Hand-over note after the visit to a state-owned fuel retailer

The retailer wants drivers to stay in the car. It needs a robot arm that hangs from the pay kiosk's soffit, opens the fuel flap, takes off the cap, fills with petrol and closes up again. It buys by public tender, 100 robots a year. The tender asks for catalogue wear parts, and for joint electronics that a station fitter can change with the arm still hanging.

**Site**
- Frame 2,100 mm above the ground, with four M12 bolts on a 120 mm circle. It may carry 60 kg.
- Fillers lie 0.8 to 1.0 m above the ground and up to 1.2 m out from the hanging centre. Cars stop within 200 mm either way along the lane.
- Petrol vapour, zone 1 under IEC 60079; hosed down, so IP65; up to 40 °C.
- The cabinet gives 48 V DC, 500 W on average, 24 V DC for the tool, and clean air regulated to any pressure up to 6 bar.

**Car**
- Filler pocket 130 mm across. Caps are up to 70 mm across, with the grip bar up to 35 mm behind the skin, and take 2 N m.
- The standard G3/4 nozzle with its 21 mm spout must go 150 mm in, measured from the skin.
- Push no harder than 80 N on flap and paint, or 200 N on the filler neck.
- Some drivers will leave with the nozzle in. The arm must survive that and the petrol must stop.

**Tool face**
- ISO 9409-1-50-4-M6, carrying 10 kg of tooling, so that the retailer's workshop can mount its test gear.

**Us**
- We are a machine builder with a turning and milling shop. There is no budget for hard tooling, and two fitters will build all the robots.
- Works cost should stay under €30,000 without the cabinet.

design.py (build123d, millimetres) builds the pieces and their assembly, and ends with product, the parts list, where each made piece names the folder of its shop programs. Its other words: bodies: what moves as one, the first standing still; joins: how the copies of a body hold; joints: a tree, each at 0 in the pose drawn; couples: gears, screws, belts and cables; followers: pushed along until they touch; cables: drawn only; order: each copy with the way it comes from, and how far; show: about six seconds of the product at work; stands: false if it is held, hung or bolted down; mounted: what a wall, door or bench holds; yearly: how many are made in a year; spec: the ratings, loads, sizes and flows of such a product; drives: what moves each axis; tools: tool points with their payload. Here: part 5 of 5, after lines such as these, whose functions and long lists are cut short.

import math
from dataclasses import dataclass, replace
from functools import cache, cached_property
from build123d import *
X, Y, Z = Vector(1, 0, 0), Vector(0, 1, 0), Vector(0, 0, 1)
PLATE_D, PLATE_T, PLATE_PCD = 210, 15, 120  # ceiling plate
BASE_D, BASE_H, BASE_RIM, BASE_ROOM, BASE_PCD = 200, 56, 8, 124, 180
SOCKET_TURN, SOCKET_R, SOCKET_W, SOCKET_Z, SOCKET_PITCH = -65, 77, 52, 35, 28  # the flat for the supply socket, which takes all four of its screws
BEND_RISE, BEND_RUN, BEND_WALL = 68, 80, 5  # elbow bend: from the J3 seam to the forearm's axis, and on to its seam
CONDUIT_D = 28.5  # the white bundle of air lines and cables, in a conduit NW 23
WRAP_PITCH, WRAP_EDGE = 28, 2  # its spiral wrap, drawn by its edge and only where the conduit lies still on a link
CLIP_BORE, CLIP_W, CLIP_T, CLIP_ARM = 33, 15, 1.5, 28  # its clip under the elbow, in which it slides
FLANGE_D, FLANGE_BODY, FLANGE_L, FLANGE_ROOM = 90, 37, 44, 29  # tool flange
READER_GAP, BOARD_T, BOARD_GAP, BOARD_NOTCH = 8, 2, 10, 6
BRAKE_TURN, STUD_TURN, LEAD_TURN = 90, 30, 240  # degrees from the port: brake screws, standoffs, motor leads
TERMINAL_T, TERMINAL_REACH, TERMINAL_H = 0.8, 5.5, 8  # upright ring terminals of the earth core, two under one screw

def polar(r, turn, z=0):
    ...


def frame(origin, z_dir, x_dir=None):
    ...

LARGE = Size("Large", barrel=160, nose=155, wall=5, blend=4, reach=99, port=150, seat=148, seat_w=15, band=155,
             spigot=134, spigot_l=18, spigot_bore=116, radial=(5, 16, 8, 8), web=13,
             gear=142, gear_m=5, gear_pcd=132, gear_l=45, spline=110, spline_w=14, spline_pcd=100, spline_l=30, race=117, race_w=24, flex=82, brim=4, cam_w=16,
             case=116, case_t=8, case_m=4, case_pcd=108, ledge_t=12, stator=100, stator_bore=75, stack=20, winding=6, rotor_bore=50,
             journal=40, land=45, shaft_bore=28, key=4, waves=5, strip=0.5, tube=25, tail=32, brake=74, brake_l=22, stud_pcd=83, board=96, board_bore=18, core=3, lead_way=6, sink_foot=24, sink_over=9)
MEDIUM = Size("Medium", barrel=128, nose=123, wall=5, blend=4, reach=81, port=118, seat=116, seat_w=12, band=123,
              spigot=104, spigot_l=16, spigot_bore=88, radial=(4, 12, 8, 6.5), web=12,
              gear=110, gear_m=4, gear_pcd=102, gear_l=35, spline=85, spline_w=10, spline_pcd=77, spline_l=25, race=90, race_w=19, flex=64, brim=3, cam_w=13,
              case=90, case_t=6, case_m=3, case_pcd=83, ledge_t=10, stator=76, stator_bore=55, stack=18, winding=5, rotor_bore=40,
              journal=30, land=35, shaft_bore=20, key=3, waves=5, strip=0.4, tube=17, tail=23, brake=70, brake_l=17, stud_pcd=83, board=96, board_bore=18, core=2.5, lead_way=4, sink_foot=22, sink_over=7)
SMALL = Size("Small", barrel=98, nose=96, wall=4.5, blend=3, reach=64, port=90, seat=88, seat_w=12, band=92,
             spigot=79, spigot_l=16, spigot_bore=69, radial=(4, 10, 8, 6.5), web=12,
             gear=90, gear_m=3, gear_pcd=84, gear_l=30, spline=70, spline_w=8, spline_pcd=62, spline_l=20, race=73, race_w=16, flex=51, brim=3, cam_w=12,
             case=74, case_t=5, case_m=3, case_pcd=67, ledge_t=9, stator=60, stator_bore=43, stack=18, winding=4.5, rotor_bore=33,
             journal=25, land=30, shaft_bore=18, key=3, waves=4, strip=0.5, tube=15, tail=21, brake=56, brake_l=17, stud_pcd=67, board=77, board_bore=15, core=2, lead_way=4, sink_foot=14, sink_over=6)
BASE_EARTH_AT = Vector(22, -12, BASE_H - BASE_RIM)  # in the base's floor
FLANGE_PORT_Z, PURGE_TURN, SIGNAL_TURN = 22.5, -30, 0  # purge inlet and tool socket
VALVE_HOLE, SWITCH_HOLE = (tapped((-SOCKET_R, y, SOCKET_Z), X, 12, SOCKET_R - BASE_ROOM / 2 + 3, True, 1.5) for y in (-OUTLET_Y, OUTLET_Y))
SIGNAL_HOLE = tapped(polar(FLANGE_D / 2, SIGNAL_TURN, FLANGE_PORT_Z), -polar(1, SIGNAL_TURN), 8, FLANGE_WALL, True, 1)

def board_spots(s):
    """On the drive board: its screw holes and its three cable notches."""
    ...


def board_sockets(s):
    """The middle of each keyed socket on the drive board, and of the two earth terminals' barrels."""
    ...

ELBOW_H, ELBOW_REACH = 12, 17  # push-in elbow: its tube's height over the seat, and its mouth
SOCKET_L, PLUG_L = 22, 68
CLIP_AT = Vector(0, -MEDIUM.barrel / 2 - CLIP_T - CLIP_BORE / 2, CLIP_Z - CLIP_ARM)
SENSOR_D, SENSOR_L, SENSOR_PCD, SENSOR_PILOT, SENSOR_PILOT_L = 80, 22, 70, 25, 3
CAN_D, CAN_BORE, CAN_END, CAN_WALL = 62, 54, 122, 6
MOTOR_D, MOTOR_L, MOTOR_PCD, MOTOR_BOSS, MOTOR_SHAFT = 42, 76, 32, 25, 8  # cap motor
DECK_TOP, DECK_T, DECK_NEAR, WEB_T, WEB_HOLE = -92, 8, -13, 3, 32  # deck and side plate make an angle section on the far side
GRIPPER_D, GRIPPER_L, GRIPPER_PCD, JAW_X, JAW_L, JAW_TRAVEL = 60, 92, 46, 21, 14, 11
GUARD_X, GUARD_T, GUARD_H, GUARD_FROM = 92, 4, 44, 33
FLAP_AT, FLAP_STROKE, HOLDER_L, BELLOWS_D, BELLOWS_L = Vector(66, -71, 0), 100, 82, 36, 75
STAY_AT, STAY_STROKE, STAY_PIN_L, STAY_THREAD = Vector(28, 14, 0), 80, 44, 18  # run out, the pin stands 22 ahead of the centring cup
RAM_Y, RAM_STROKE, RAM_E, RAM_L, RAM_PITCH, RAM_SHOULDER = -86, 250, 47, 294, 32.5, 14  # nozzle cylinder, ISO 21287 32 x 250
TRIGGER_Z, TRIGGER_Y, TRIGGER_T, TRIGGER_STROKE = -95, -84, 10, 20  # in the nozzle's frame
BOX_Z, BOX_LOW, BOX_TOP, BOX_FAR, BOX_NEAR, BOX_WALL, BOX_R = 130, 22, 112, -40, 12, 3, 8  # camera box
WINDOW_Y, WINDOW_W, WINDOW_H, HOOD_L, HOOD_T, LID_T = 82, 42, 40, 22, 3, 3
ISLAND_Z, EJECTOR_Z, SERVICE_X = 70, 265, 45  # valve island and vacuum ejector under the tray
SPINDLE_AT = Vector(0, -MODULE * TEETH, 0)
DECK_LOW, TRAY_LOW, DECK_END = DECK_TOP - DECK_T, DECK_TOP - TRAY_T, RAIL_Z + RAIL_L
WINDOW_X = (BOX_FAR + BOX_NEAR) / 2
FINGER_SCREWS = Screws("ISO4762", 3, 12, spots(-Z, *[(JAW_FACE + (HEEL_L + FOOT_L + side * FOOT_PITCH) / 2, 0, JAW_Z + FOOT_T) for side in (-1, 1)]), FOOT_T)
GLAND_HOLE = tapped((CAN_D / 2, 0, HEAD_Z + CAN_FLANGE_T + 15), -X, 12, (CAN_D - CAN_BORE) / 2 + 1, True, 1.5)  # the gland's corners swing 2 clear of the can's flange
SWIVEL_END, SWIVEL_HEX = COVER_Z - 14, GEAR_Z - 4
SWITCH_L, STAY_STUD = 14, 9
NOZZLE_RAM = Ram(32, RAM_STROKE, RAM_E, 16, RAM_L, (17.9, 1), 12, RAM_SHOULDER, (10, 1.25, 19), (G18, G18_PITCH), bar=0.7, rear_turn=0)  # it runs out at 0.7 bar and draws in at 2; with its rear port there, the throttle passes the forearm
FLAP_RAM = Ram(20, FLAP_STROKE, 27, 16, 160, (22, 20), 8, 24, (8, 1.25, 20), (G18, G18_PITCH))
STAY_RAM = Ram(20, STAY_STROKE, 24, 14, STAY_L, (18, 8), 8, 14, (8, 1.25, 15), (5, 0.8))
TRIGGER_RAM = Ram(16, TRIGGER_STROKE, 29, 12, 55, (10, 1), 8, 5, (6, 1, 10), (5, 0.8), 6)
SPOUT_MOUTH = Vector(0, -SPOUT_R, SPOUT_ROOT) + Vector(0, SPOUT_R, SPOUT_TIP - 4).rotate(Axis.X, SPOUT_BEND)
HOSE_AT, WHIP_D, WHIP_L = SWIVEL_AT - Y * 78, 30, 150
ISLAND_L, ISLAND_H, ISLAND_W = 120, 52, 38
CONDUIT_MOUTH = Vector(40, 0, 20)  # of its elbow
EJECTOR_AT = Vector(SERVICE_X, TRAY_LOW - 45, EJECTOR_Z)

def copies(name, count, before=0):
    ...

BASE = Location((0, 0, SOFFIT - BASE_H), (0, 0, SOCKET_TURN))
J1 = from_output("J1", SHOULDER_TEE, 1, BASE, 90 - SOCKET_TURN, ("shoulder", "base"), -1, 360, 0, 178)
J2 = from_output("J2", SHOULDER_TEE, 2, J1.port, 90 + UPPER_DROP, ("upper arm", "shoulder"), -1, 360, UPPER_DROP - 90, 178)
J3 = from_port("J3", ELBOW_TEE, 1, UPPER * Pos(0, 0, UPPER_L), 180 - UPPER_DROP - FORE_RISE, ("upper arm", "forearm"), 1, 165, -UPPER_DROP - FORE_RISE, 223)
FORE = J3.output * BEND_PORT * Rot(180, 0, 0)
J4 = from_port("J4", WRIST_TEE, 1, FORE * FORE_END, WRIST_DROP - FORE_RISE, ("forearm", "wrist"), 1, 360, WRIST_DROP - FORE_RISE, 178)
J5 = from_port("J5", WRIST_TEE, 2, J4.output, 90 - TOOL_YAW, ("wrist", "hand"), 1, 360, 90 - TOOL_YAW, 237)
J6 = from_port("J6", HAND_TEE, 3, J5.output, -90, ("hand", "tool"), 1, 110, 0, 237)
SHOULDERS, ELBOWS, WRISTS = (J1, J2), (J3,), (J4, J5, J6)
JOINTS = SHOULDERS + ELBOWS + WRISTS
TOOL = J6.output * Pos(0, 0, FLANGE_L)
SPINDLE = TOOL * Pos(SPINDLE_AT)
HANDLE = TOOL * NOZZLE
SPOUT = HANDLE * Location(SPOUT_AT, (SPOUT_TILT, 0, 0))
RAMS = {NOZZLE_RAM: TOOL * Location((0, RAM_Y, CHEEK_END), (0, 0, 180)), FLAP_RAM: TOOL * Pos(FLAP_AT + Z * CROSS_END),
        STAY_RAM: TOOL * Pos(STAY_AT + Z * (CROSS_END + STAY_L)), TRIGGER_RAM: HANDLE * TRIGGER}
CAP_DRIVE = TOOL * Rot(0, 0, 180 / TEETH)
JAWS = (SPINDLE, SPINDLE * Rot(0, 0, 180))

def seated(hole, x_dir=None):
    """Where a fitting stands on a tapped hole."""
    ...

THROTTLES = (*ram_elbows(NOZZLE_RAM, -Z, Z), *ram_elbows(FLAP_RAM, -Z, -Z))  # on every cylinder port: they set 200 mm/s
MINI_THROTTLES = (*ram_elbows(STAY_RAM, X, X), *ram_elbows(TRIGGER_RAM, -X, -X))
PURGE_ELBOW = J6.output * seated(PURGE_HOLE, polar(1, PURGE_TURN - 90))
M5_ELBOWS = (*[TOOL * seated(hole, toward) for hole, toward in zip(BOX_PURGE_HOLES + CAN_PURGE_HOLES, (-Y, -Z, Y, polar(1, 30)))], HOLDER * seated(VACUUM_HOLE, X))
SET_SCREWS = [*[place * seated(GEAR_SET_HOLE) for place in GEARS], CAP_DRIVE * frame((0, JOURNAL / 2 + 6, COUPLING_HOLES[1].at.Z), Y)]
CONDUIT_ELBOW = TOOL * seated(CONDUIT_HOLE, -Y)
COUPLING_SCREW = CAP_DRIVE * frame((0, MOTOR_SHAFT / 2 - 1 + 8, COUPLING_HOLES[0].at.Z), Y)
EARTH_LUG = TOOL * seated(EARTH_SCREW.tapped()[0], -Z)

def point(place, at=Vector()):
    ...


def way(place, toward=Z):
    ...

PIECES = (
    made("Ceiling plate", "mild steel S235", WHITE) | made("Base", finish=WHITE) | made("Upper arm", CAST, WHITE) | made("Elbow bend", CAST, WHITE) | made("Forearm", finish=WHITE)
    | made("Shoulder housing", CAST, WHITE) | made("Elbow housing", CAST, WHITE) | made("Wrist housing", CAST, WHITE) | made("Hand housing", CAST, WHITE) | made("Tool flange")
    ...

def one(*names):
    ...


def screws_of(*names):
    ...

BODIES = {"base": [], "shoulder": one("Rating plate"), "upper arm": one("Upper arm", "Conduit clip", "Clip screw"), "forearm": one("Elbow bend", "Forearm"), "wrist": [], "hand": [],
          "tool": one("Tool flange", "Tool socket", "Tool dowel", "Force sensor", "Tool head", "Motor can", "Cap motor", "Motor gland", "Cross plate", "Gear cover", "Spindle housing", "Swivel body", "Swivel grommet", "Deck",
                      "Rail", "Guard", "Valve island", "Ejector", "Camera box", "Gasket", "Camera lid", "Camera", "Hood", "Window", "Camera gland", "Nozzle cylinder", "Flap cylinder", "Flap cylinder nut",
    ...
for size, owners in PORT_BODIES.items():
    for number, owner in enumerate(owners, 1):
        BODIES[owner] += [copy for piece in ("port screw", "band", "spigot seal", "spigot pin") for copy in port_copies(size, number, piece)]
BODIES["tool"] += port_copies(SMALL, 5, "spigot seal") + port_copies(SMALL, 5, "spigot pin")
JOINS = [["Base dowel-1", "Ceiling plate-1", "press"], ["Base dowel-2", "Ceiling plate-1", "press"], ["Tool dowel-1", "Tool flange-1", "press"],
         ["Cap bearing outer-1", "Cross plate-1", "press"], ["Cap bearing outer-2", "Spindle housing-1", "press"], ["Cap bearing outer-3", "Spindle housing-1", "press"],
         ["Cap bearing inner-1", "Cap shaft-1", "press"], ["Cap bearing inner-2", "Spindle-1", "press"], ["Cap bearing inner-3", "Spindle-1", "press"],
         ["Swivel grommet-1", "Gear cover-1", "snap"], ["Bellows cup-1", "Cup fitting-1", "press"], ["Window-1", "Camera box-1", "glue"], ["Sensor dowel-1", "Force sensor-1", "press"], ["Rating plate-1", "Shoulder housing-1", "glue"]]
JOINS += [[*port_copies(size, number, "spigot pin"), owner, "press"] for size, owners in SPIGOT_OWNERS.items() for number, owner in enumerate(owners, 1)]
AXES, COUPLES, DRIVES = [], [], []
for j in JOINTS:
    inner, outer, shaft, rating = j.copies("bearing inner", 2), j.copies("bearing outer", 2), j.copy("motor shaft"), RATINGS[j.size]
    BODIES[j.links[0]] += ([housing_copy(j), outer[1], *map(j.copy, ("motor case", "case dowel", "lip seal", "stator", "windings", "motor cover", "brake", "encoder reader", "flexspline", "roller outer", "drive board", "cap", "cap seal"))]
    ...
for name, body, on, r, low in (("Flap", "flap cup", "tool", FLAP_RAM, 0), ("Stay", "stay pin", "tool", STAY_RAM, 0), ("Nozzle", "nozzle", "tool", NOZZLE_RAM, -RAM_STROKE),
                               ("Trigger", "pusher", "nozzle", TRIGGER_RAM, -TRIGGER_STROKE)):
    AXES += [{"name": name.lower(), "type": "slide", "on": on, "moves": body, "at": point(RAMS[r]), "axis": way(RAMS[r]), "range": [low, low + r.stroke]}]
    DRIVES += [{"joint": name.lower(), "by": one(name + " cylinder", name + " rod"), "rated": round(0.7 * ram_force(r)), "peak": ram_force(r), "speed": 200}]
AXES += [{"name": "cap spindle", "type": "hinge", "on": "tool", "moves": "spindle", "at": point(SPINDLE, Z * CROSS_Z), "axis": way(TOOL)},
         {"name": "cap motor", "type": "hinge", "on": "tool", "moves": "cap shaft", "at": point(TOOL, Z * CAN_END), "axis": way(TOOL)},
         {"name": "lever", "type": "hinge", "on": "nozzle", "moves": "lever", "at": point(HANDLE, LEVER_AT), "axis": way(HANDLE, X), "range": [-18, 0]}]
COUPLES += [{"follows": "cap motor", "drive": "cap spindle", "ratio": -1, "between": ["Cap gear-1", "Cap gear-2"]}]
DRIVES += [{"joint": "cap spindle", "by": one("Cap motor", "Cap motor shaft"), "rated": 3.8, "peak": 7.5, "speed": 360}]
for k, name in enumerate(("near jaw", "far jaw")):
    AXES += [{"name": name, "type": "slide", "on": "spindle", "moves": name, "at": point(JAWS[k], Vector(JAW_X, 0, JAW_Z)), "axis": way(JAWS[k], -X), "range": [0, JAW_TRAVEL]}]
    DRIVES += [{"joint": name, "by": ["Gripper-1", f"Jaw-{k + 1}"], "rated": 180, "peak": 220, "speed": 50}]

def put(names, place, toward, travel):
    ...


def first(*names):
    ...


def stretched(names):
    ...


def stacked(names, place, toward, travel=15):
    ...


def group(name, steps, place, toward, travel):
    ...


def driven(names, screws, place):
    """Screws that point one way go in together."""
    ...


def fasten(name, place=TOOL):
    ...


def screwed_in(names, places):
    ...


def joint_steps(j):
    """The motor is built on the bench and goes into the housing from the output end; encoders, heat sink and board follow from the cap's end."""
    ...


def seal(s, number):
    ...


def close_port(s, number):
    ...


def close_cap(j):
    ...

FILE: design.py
def tool_steps():
    throttles, minis, elbows = copies("Throttle", 4), copies("Mini throttle", 4), copies("Mini air elbow", 5)
    bearings = [list(pair) for pair in zip(copies("Cap bearing inner", 3), copies("Cap bearing outer", 3))]
    can = (first("Motor can-1") + put(one("Cap motor", "Cap motor shaft"), TOOL, -Z, 110) + fasten("Motor") + put(one("Motor gland"), TOOL, X, 15) + stretched(one("Can seal"))
           + screwed_in(elbows[2:4], M5_ELBOWS[2:4]))
    ram = first("Ram plate-1") + put(one("Nozzle cylinder", "Nozzle rod"), TOOL, -Z, 290) + fasten("Ram") + screwed_in(throttles[:2], THROTTLES[:2])
    gripper = (first("Gripper-1", *copies("Jaw", 2)) + put(one("Centring cup"), TOOL, -Z, 150) + fasten("Cup", SPINDLE) + put(copies("Finger", 2), TOOL, Z, 55)
               + driven(copies("Finger screw", 2), FINGER_SCREWS, JAWS[0]) + driven(copies("Finger screw", 2, 2), FINGER_SCREWS, JAWS[1]))
    spindle = (first("Spindle-1") + put(bearings[2], TOOL, -Z, 85) + stacked(["Gripper seal-1", "Gripper spacer-1", "Gripper seal-2"], TOOL, Z)
               + group("gripper", gripper, TOOL, Z, 15) + fasten("Gripper", SPINDLE))
    shaft = first("Cap shaft-1") + put(["Gear key-1"], CAP_DRIVE, X, 10) + put(["Cap gear-1"], TOOL, Z, 30) + screwed_in(["Gear set screw-1"], SET_SCREWS[:1])
    screwer = (first("Cross plate-1") + put(one("Spindle housing"), TOOL, Z, 20) + fasten("Quill") + group("spindle", spindle, TOOL, Z, 85) + put(bearings[1], TOOL, -Z, 30)
               + put(["Gear key-2"], TOOL, X, 10) + put(["Cap gear-2"], TOOL, -Z, 25) + screwed_in(["Gear set screw-2"], SET_SCREWS[1:2]) + put(bearings[0], TOOL, -Z, 15) + group("cap shaft", shaft, TOOL, -Z, 30)
               + put(one("Swivel body", "Swivel stud"), TOOL, -Z, 20) + group("gear cover", first("Gear cover-1") + put(one("Swivel grommet"), TOOL, -Z, 10), TOOL, -Z, 190) + fasten("Cover")
               + put(["Gear key-3"], CAP_DRIVE, X, 10) + put(one("Cap coupling"), TOOL, -Z, 20) + screwed_in(["Gear set screw-3"], SET_SCREWS[2:]))
    deck = first("Deck-1") + put(one("Rail") + copies("Carriage", 2), TOOL, -Y, 20) + fasten("Rail")
    tray = first("Tray-1") + put(one("Valve island"), TOOL, -Y, 20) + fasten("Island")
    opener = (first("Guard-1") + [{"put": one("Flap cylinder", "Flap rod"), "path": [way(TOOL, -Z * 50), way(TOOL, Y * 50)]}] + put(one("Flap cylinder nut"), TOOL, Z, 50) + put(one("Holder nut"), TOOL, Z, 25)
              + put(one("Cup holder"), TOOL, Z, 20) + put(one("Cup fitting"), TOOL, Z, 15) + put(one("Bellows cup"), TOOL, Z, 70) + screwed_in(throttles[2:] + elbows[4:], THROTTLES[2:] + M5_ELBOWS[4:]))
    lid = first("Camera lid-1") + put(one("Camera"), TOOL, -X, 15) + fasten("Camera") + put(copies("Lid plug", 2), TOOL, X, 15)
    box = (first("Camera box-1") + put(one("Window"), TOOL, Z, 10) + put(one("Hood"), TOOL, Z, 10) + fasten("Hood") + put(one("Camera gland"), TOOL, -Z, 15) + screwed_in(elbows[:2], M5_ELBOWS[:2])
           + put(one("Gasket"), TOOL, X, 10) + put(copies("Lid spacer", 4), TOOL, X, 10) + group("camera", lid, TOOL, X, 80) + fasten("Lid"))
    nozzle = first(*one("Nozzle body", "Nozzle head", "Nozzle spout", "Nozzle grip", "Nozzle lever")) + put(one("Hose swivel"), HANDLE, -Z, 20) + put(one("Whip hose"), HANDLE, -Y, 20)
    trigger = (first("Trigger bracket-1") + put(one("Trigger cylinder", "Trigger rod"), HANDLE, -Y, 45) + fasten("Trigger", HANDLE) + put(one("Pusher"), HANDLE, Y, 20) + screwed_in(minis[2:], MINI_THROTTLES[2:]))
    return (put(one("Tool dowel"), TOOL, Z, 15) + put(one("Force sensor"), TOOL, Z, 15) + fasten("Sensor") + put(one("Sensor dowel"), TOOL, Z, 15) + put(one("Tool head"), TOOL, Z, 20)
            + group("motor can", can, TOOL, Z, 60) + fasten("Head") + put(one("Earth lug"), TOOL, X, 10) + fasten("Earth") + group("nozzle ram", ram, TOOL, -Y, 60) + fasten("Ram plate")
            + group("cap screwer", screwer, TOOL, Z, 30) + screwed_in(one("Coupling screw"), [COUPLING_SCREW]) + stacked(one("Rod bush", "Lug", "Lug washer", "Lug nut"), TOOL, Z, 25)
            + group("deck", deck, TOOL, -Y, 50) + fasten("Deck") + put(one("Side plate"), TOOL, -X, 20) + fasten("Side plate") + group("tray", tray, TOOL, -Y, 50) + fasten("Tray")
            + put(one("Ejector"), TOOL, -Y, 20) + fasten("Ejector") + group("flap opener", opener, TOOL, X, 40)
            + [{"put": [name], "path": [way(TOOL, Z * 15), way(TOOL, Y * 150)]} for name in screws_of("Guard")] + group("camera box", box, TOOL, Y, 60) + fasten("Box")
            + put(one("Stay cylinder", "Stay rod"), TOOL, Z, 20) + put(one("Stay nut"), TOOL, Z, 25) + put(one("Stay pin"), TOOL, Z, 20) + screwed_in(minis[:2], MINI_THROTTLES[:2])
            + put(one("Slide plate"), TOOL, -Y, 20) + fasten("Carriage") + fasten("Lug") + stacked(one("Shear pin", "Swing plate", "Pivot bush"), TOOL, -Y, 20) + fasten("Pivot")
            + put(one("Hanger"), TOOL, -X, 20) + fasten("Hanger")
            + put(["Clamp half-2"], TOOL, X, 100) + put(copies("Clamp sleeve", 4), TOOL, X, 60) + group("fuel nozzle", nozzle, TOOL, X, 120) + put(["Clamp half-1"], TOOL, X, 40)
            + put(copies("Clamp washer", 4), TOOL, X, 10) + fasten("Clamp", HANDLE) + group("trigger", trigger, HANDLE, -Y, 50) + fasten("Bracket", HANDLE) + screwed_in(one("Conduit elbow"), [CONDUIT_ELBOW]))


ORDER = (first("Ceiling plate-1") + put(copies("Base dowel", 2), BASE, -Z, 20)
         + group("base", first("Base-1") + put(one("Supply socket"), BASE, X, 35) + fasten("Socket", BASE) + stacked(copies("Base earth terminal", 2), BASE, -Z) + fasten("Base earth", BASE)
                 + put(one("Relief valve", "Purge switch"), BASE, -X, 30), BASE, -Z, 20) + fasten("Base", BASE)
         + group("joint 1", joint_steps(J1) + seal(LARGE, 1), BASE, -Z, 30) + close_port(LARGE, 1)
         + group("joint 2", joint_steps(J2) + seal(LARGE, 2), J1.port, -Z, 30) + close_port(LARGE, 2)
         + group("upper tube", first("Upper arm-1") + seal(LARGE, 3) + seal(MEDIUM, 1), J2.port, -Z, 30) + close_port(LARGE, 3)
         + group("joint 3", joint_steps(J3) + seal(MEDIUM, 2), J3.port, Z, 30) + close_port(MEDIUM, 1)
         + put(one("Elbow bend"), J3.output, Z, 30) + close_port(MEDIUM, 2)
         + group("fore tube", first("Forearm-1") + seal(SMALL, 1) + seal(SMALL, 2), FORE, Z, 30) + close_port(SMALL, 1)
         + [step for k, j in enumerate(WRISTS, 2) for step in group(f"joint {k + 2}", joint_steps(j) + seal(SMALL, k + 1), j.port, Z, 30) + close_port(SMALL, k)]
         + group("flange", first("Tool flange-1") + screwed_in(one("Tool socket", "Air elbow"), [J6.output * seated(SIGNAL_HOLE), PURGE_ELBOW]), TOOL, Z, 30) + fasten("Flange", J6.output)
         + [step for j in JOINTS for step in close_cap(j)] + put(one("Conduit clip"), J3.housing, -Y, 20) + fasten("Clip", J3.housing)
         + tool_steps() + put(one("Rating plate"), J1.housing, -X, 10) + put(one("Supply plug"), BASE, X, 20))


# ---------------------------------------------------------------- cables
def route(body, place, *points):
    """Points (where, heading) of a cable, given in a frame of one body."""
    return [[body, point(place, Vector(at)), way(place, Vector(heading).normalized())] for at, heading in points]


def backward(points):
    return [[body, at, [-value + 0.0 for value in heading]] for body, at, heading in points[::-1]]


def cable(d, finish, *stretches):
    return {"d": d, "finish": finish, "through": [spot for stretch in stretches for spot in stretch]}


MR60_H, POWER_H, SIGNAL_H, POWER_SOCKET_H = 26, 20, 8, 8  # where the cores leave a mated MR60, an XT30 or MR30, and a PH or GH; where the first three meet their socket's contacts
# each bundle of loose cores: one core's thickness, and how far it lies off the middle
BUS = {"power": (2.5, 1.5, "violet plastic"), "signal": (1.5, -2.5, "white plastic"), "earth": (2.5, 4.2, "#8fb52a plastic")}


def hairpin(j, start, end, height, d):
    """On the board's component side: up from a hole or notch, over, and down into a plug."""
    r, across, top = 3 * d, (end - start).normalized(), Z * (BOARD_T + height)
    bends = [start + across * r, end - across * r] if (end - start).length > 2 * r + 3 else [(start + end) / 2]
    return route(j.links[0], j.board, (start + top, Z), *[(at + top + Z * r, across) for at in bends], (end + top, -Z))


def plugged(j, start, socket, d):
    end, power = board_sockets(j.size)[socket], socket == "motor" or "power" in socket
    height = MR60_H if (socket, j.size) == ("motor", LARGE) else POWER_H if power else TERMINAL_H if "earth" in socket else SIGNAL_H
    return hairpin(j, start, end, height, d) + route(j.links[0], j.board, (end + Z * (BOARD_T + POWER_SOCKET_H), -Z)) * power


def through_tube(j, kind):
    """From the output's face along the cable tube to the board."""
    d, aside, _ = BUS[kind]
    return route(j.links[1], j.output, ((0, -aside, 3), -Z)) + plugged(j, Y * aside, "tube " + kind, d)


def through_port(j, kind):
    """From the middle of the port, past the motor and through the board's first notch."""
    s, notch, (d, aside, _) = j.size, board_spots(j.size)[1][0], BUS[kind]
    side, z = max(s.board / 2, s.case / 2 + 4), -j.tee.front
    turn = [((side, aside, z - (s.reach - 3 - side)), -Z)] if s == SMALL else []
    return route(j.links[0], j.housing, ((s.reach - 3, aside, z), -X), *turn, ((notch.X, aside, s.z_board), -Z)) + plugged(j, notch - Y * aside, "port " + kind, d)


def from_socket(y, *points):
    return route("base", BASE, ((SOCKET_R - 12, y, SOCKET_Z), -X), *points)


def bus_leads(kind, start=None):
    """Six spans, from the base to J6's board."""
    d, aside, finish = BUS[kind]
    runs = [(start or from_socket(aside, ((SOCKET_Z - 6, aside, SOCKET_Z), -X))) + through_tube(J1, kind),
            backward(through_port(J1, kind)) + through_tube(J2, kind)[1:],
            backward(through_port(J2, kind)) + through_port(J3, kind),
            backward(through_tube(J3, kind)) + route("forearm", J3.output, ((BEND_RISE - 3, aside, BEND_RISE), X)) + through_port(J4, kind),
            backward(through_tube(J4, kind)) + through_port(J5, kind)[1:],
            backward(through_tube(J5, kind)) + through_port(J6, kind)[1:]]
    return [cable(d, finish, run) for run in runs]


def earth_leads():
    """From the socket's earth pin to the screw in the base, on through every joint, and from J6's board to the tool socket."""
    d, _, finish = BUS["earth"]
    near, far = (BASE_EARTH_AT + Vector(side * TERMINAL_REACH, 0, -TERMINAL_H) for side in (1, -1))
    return [cable(d, finish, from_socket(-7, (near + Vector(3 * d, 0, -3 * d), -X), (near, Z))), *bus_leads("earth", route("base", BASE, (far, -Z))),
            cable(d, finish, backward(through_tube(J6, "earth")), route("tool", J6.output, *[(polar(r, SIGNAL_TURN, FLANGE_PORT_Z), polar(1, SIGNAL_TURN)) for r in (FLANGE_PORT_Z - 3, FLANGE_D / 2 - 7)]))]


def joint_leads(j):
    s, (_, motor_notch, side_notch) = j.size, board_spots(j.size)[1]
    out, side, notch = polar(1, LEAD_TURN), polar(1, 120), max(s.stator / 2 - 2, s.brake / 2 + 2)
    motor = route(j.links[0], j.housing, (out * (s.stator / 2 - 2.5) + Z * s.z_coil, -Z), (out * notch + Z * s.z_brake, -Z), (out * (s.board / 2) + Z * s.z_board, -Z))
    brake = route(j.links[0], j.housing, (side * (s.brake / 2) + Z * (s.z_brake - s.brake_l + 5), side), (side * (s.brake / 2 + 6) + Z * (s.z_brake - s.brake_l - 1), -Z), (side * (s.board / 2 + 1) + Z * s.z_board, -Z))
    encoder = route(j.links[0], j.housing, (side * (s.brake_seat / 2 + 13) + Z * (s.z_reader - BOARD_T), side), (side * (s.board / 2 - 3) + Z * s.z_board, -Z))
    return [cable(s.core, "orange plastic", motor, plugged(j, motor_notch, "motor", s.core)), cable(2, "red plastic", brake, plugged(j, side_notch * (1 + 2 / s.board), "brake", 2)),
            cable(2, "grey plastic", encoder, plugged(j, side_notch * (1 - 6 / s.board), "encoder", 2))]


def valve_z(valve):
    return ISLAND_Z + ISLAND_L * (valve + 0.5) / 14


def from_island(valve, *points):
    """A line that leaves the valve island's near side."""
    return route("tool", TOOL, ((SERVICE_X + ISLAND_W / 2, TRAY_LOW - 40, valve_z(valve)), X), *points)


def from_terminal(number, *points):
    """A lead that leaves the row of glands above the valves' ports."""
    return route("tool", TOOL, ((SERVICE_X + ISLAND_W / 2, TRAY_LOW - 14, valve_z(number + 0.5)), X), *points)


def into(body, elbow):
    return route(body, elbow, ((ELBOW_REACH, 0, ELBOW_H), -X))


def air(*stretches):
    return cable(4, "black rubber", *stretches)


def behind_guard(valve, *points, start=from_island):
    """A line that rises between the tray's edge and the guard."""
    x, z = GUARD_X - 14, valve_z(valve + 0.5 * (start is from_terminal))
    return start(valve, *[((x, TRAY_LOW - 25, z), Y)] * (start is from_island), ((x, DECK_TOP + 12, z), Y), *points)


def switch_leads(body, r, number, side, run):
    """One lead runs from the island to a cylinder's nearer end switch, and on to the other."""
    front, rear = (at + Y * 1.5 for at in r.switches())
    onward = route(body, RAMS[r], (front - Z * SWITCH_L / 2, -Z), (rear + Z * SWITCH_L / 2, -Z))
    return [cable(2.5, "black rubber", run, route(body, RAMS[r], ((front, rear)[number] + X * 2 * side, -X * side)))] + [cable(2.5, "black rubber", onward)] * (r.stroke > 2 * SWITCH_L)


COIL = frame((-72, -165, 140), Vector(0, -5, 8).normalized(), X)  # the spiral of two tubes and a lead that follows the nozzle's slide
COIL_R, COIL_PITCH, COIL_TURNS = 12, 32, 7

def coiled(k):
    """It crosses to the far side behind the slide's travel."""
    x, z = SERVICE_X + 8 - 8 * k, ISLAND_Z + 8
    turns = [(polar(COIL_R, 90 * (n + 1), COIL_PITCH * (n / 4 + k / 3)), polar(2 * math.pi * COIL_R, 90 * (n + 2), COIL_PITCH)) for n in range(4 * COIL_TURNS + 2)]
    return (route("tool", TOOL, ((x, TRAY_LOW - ISLAND_H, z), -Y), ((15, -178 + 6 * k, z), -X), ((-45, -160 + 6 * k, z), (-3, 1, 0)), ((-62 + 5 * (k == 2), -140 + 6 * k, z + 35), Z))
            + route("tool", TOOL * COIL, *turns))


TOOL_LINES = [
    air(from_island(0, ((82, -150, 60), (0, -1, -2)), ((50, -195, 15), (-1, -1, -3)), ((30, -155, -18), (-1, 3, 0)), ((6, -126, 14), (-1, 1, 3))), into("tool", THROTTLES[0])),
    air(from_island(1, ((84, -135, 55), (0, 1, -3)), ((50, -122, -5), (-1, 0, -1)), ((-5, -122, -42), (-2, 0, -1)), ((-37, -104, -90), (-1, 2, -4))), into("tool", THROTTLES[1])),
    air(behind_guard(2, ((48, -36, 112), (-3, 1, 2)), ((-20, -28, 165), (-3, 1, 3)), ((-52, 2, 238), (0, 1, 1))), into("tool", M5_ELBOWS[0])),
    air(backward(into("tool", M5_ELBOWS[1])), into("tool", M5_ELBOWS[2])),
    air(backward(into("tool", M5_ELBOWS[3])), route("tool", TOOL, ((62, -30, 40), (0, -1, -2)), ((50, -72, -5), (-1, -1, -2))), into("tool", PURGE_ELBOW)),
    cable(3, "black rubber", route("tool", TOOL, ((FLANGE_D / 2 + 12, 0, FLANGE_PORT_Z - FLANGE_L), X), ((74, -18, -10), (0, -1, 1)), ((58, -50, 20), (-1, -1, 3))), route("tool", EARTH_LUG, ((4.5, 0, 1.5), -X))),
    cable(3, "black rubber", from_island(11, ((92, -120, 150), (0, 1, -3)), ((72, -60, 35), (-1, 2, -2)), (polar(SENSOR_D / 2, -30, 13), -polar(1, -30)))),
    air(behind_guard(3, ((69, -46, 122), (-1, 0, 6))), into("tool", THROTTLES[3])),
    air(behind_guard(4, ((80, -38, 145), (0, 1, 4)), ((72, -40, 230), Z)), into("tool", THROTTLES[2])),
    air(behind_guard(5, ((54, -38, 160), (-1, 1, 5)), ((55, -32, 275), Z), ((68, 5, 312), (1, 5, 1)), ((65, 33, 319), (-1, 1, 0))), into("tool", MINI_THROTTLES[1])),
    air(behind_guard(6, ((49, -40, 165), (-1, 1, 5)), ((55, -26, 345), Z), ((70, 12, 415), (0, 1, 1)), ((64, 34, 433), (-3, 2, 1))), into("tool", MINI_THROTTLES[0])),
    air(behind_guard(7, ((45, -52, 142), (-3, 1, 1)), ((0, SPINDLE_AT.Y, 225), Z), ((0, SPINDLE_AT.Y, SWIVEL_END), Z))),
    air(from_island(12, ((80, -146, 200), Z), ((SERVICE_X, EJECTOR_AT.Y, 250), Z), (EJECTOR_AT, Z))),
    air(route("tool", TOOL, (EJECTOR_AT + Vector(16, 0, 67), X), ((92, -150, 305), -Z), ((104, -122, 272), Y), ((112, -88, 310), (0, 1, 3)), ((110, -58, 372), (0, 1, 4))), into("flap cup", M5_ELBOWS[4])),
    cable(2.5, "black rubber", route("tool", TOOL, ((SERVICE_X, EJECTOR_AT.Y + 12, ISLAND_Z + ISLAND_L), Z), (EJECTOR_AT + Y * 12, Z))),
    *[air(coiled(k), route("nozzle", elbow, ((ELBOW_REACH + 32, 0, ELBOW_H + 18), (-1, 0, -1))), into("nozzle", elbow)) for k, elbow in enumerate(MINI_THROTTLES[2:])],
    *switch_leads("nozzle", TRIGGER_RAM, 0, -1, coiled(2) + route("nozzle", RAMS[TRIGGER_RAM], ((-50, 30, -20), (1, -1, 0)))),
    *switch_leads("tool", NOZZLE_RAM, 0, -1, from_terminal(0, ((76, -112, 55), -Z), ((45, -113, 20), -X), ((16, -113, 42), (-1, 0, 1)))),
    *switch_leads("tool", FLAP_RAM, 1, 1, behind_guard(7, ((81, -54, 160), (0, 1, 3)), start=from_terminal)),
    *switch_leads("tool", STAY_RAM, 1, 1, behind_guard(5, ((60, -30, 150), (-1, 1, 5)), ((58, -20, 290), (0, 1, 5)), ((56, 16, 330), (-1, 3, 1)), start=from_terminal)),
    cable(5, "black rubber", from_island(9, ((112, -100, 130), (0, 2, -1)), ((100, -20, 60), (-1, 2, -1)), (GLAND_HOLE.at + X * 16, -X), (GLAND_HOLE.at - X * (CAN_D - MOTOR_D + 6) / 2, -X))),
    cable(5, "#e4e6ea plastic", route("tool", TOOL, ((SERVICE_X, TRAY_LOW - ISLAND_H, ISLAND_Z + 30), -Y), ((55, -230, 180), (0, -1, 1)), ((55, -270, 165), (0, -1, -1)), ((28, -215, 78), (-1, 1, -1)),
                                      ((-66, -110, 68), Y), ((-62, 10, 78), (1, 3, 1)), ((WINDOW_X, BOX_LOW + 22, BOX_Z - 20), Z), ((WINDOW_X, BOX_LOW + 22, BOX_Z + 58), Z),
                                      ((WINDOW_X, WINDOW_Y - 24, BOX_Z + 73), Y)))]

# The conduit's still runs: under the soffit, beside the upper arm and behind the tool
SOFFIT_RUN = (((-70, 250, BASE_H), (-1, 0, -4)), ((-88, 250, BASE_H - 72), (-1, 0, -4)))
ARM_RUN = (((515, -125, CLIP_AT.Z), (-7, -1, 0)), ((250, -134, CLIP_AT.Z), (-20, 1, 0)), (CLIP_AT + X * CLIP_W, -X))
TOOL_RUN = (((29, -309, -138), (0, 1, 6)), ((34, -250, 8), (0, 1, 1)))


def stations(run, step):
    """Points and headings along a run, about a step apart."""
    line = Edge.make_spline([Vector(at) for at, _ in run], [Vector(heading).normalized() for _, heading in run])
    count = round(line.length / step)
    return [(line @ (k / count), line % (k / count)) for k in range(count + 1)]


def spiral_wrap(body, place, run, side):
    """Wound on the conduit; it carries no current. side is square to the plane in which the run bends."""
    r, points = CONDUIT_D / 2, []
    for k, (at, heading) in enumerate(stations(run, WRAP_PITCH / 6)):
        out = heading.cross(side).normalized().rotate(Axis((0, 0, 0), heading), 60 * k)
        points.append((at + out * r, heading * WRAP_PITCH + heading.cross(out) * 2 * math.pi * r))
    return cable(WRAP_EDGE, "#8a8c92 plastic", route(body, place, *points))


# Supply rails, all from the station's cabinet
#   48 V DC power, 15 A (30 A for 2 s), behind a 15 A breaker and the braking shunt, through the plug on the base. It runs from board to board on 1.5 mm2 cores with XT30 plugs
#     (15 A, 30 A peak) and ends at J6's board. Each board's three half bridges feed its motor by the orange lead: 23 A and 37.5 A peak through an MR60 plug on J1 and J2,
#     14.5 A and 22.3 A on J3 and 7.5 A and 11.8 A on the wrists through an MR30. The rail carries only the power drawn: it gives rated torque to 80 degrees a second
#     on J1 or J2, and the top speeds to one axis under a light load.
#   48 V DC safe, 2 A fuse, from the safety relay, runs beside the CAN pair (white bundle). It alone feeds the brakes (red lead, 0.2 A each), so a turning motor cannot hold one open.
#     Each board takes its 12 V for the gate drivers, 5 V for the encoder reader (grey lead) and 3.3 V for the controller from either rail, through two diodes.
#   CAN: every board has a crystal, and 120 ohms behind a switch that is closed on J6 alone; the other terminator is in the cabinet.
#   The bundles are loose cores, which twist along each cable tube; a plug passes the tube one at a time.
#   Earth (green core, 1.5 mm2) runs from the socket's earth pin to a screw in the base, on to two ring terminals under a board screw in each joint, and through the tool flange's socket
#     to the screw on the tool head. The hose earths the nozzle.
#   24 V DC, 4 A, fieldbus, Ethernet, and air at 6, 2 and 0.1 bar come in the white conduit to the island's terminals. From there go the cap motor (2.5 A), the camera (0.3 A),
#     the four cylinders, the gripper and the ejector, and Ex ia leads to the force sensor, the eight end switches and the vacuum switch.
#     The trigger's valve is enabled only with the slide's outer switch made, and the slide's only with the trigger's inner one; the dispenser's meter tells the nozzle's shut-off.
#     The cabinet lowers the 2 bar line to 0.7 bar while the nozzle's slide runs out, so that a stray spout spares the paint.
#   Purge: the 0.1 bar line has no valve. It runs through the camera box, the motor can, the tool flange and the arm to the relief valve in the base,
#     where the pressure switch and the flow contact watch all of them. They release the rails only after five changes of air.
#   A stop button, the pressure switch or the flow contact opens the safe rail and the 24 V at once, dumps the 6 and 2 bar air and stops the dispenser's pump. Each board senses
#     the loss and holds its joint by the motor while the brake, emptied through its clamp diode, closes in about 20 ms; the relay's timed contacts cut the power rail 0.3 s later.
#     The cap motor stands, the trigger vents so that the nozzle's own spring shuts it, and the closed-centre valves hold slide, flap, stay and jaws where they are.
#   While filling, 40 N sideways on the force sensor vents the trigger, stops the pump and draws the slide in, before the nozzle's pin shears. The hose's breakaway sits at the dispenser.
#   The joints turn as far as listed. The conduit slides in its clip and pays out 0.6 m from a retractor above the soffit, and the dispenser's hose hangs on a retractor of its own;
#     with these on, the controller's working limits are 60 degrees each way from this pose.
CABLES = [
    *bus_leads("power"), *bus_leads("signal"), *earth_leads(),
    *[cable(4, "black rubber", route("base", BASE, (hole.at - X * length, -X), (hole.at + Vector(-length - 13, 6, 16), (0, 1, 3)), (hole.at + Vector(-length - 13, 12, BASE_H - SOCKET_Z + PLATE_T), Z)))
      for hole, length in ((VALVE_HOLE, 18), (SWITCH_HOLE, 30))],
    *[lead for j in JOINTS for lead in joint_leads(j)],
    cable(14, "black rubber", route("base", BASE, ((SOCKET_R + SOCKET_L - 12 + PLUG_L, 0, SOCKET_Z), X), ((202, 45, SOCKET_Z + 3), Y), ((115, 165, SOCKET_Z + 10), (-1, 1, 0)), ((-45, 225, BASE_H + 15), (-3, 1, 1)))),
    cable(CONDUIT_D, "#e4e6ea plastic", route("base", BASE, *SOFFIT_RUN), route("upper arm", J3.housing, *stations(ARM_RUN, 2 * WRAP_PITCH), (CLIP_AT - X * CLIP_W, -X)),
          route("tool", TOOL, *stations(TOOL_RUN, 2 * WRAP_PITCH)), route("tool", CONDUIT_ELBOW, (CONDUIT_MOUTH, -X))),
    *TOOL_LINES,
    spiral_wrap("base", BASE, SOFFIT_RUN, Y), spiral_wrap("upper arm", J3.housing, ARM_RUN, Z), spiral_wrap("tool", TOOL, TOOL_RUN, X)]

product = {
    "name": "Ceiling-hung refuelling robot",
    "yearly": 100,
    "pieces": PIECES,
    "bodies": BODIES,
    "joins": JOINS,
    "joints": AXES,
    "couples": COUPLES,
    "followers": [{"joint": "lever", "between": ["Nozzle lever-1", "Pusher-1"], "toward": -1}],
    "drives": DRIVES,
    # With its tool, J2 and J3 hold 192 and 99 N m at the car, and at most 281 and 135 N m within the working limits, which is within rated;
    # stretched out level, beyond those limits, they hold 286 and 139 N m. The hose's retractor carries the hose.
    "tools": [{"on": "Tool flange-1", "at": point(TOOL), "payload_kg": 10}],
    "cables": CABLES,
    "order": ORDER,
    "show": [{"move": {"trigger": -TRIGGER_STROKE, "nozzle": -RAM_STROKE}, "seconds": 1.25},
             {"move": {"J1": -35, "J2": 18, "J3": -22, "J4": 20, "J5": 25, "J6": 40}, "seconds": 1.3},
             {"move": {"J1": 8, "J2": -6, "J3": 10, "J4": -8, "J5": -10, "J6": -10, "flap": FLAP_STROKE}, "seconds": 1.3},
             {"move": {"flap": 0, "stay": STAY_STROKE, "J1": 5}, "seconds": 0.5},
             {"move": {"stay": 0, "J1": 3, "J5": -4}, "seconds": 0.4},  # the cap screwer leads only once cup and pin are drawn in
             {"move": {"near jaw": JAW_TRAVEL, "far jaw": JAW_TRAVEL}, "seconds": 0.25},
             {"move": {"cap spindle": -360}, "seconds": 1, "steady": True},
             {"move": {"J1": 0, "J2": 0, "J3": 0, "J4": 0, "J5": 0, "J6": 0}, "seconds": 0.6},
             {"move": {"nozzle": 0}, "seconds": 1.25},
             {"move": {"trigger": 0}, "seconds": 0.3}],
    "stands": False,
    "mounted": ["Ceiling plate-1"],
    "spec": {"grams": 52500, "volts": 48, "watts": 500,
             "ip": 65,  # of the arm, the motor can and the camera box; the cap screwer's gears are only covered
             "mates": [["Tool flange-1", "PCD 50"], ["Ceiling plate-1", "PCD 120"]],
             "flows": [{"of": "petrol", "bar": 3.5, "in": point(HANDLE, HOSE_AT - Y * (WHIP_L - 18)), "out": point(SPOUT, SPOUT_MOUTH), "open": {"trigger": 0}, "bore": 14}]},
}
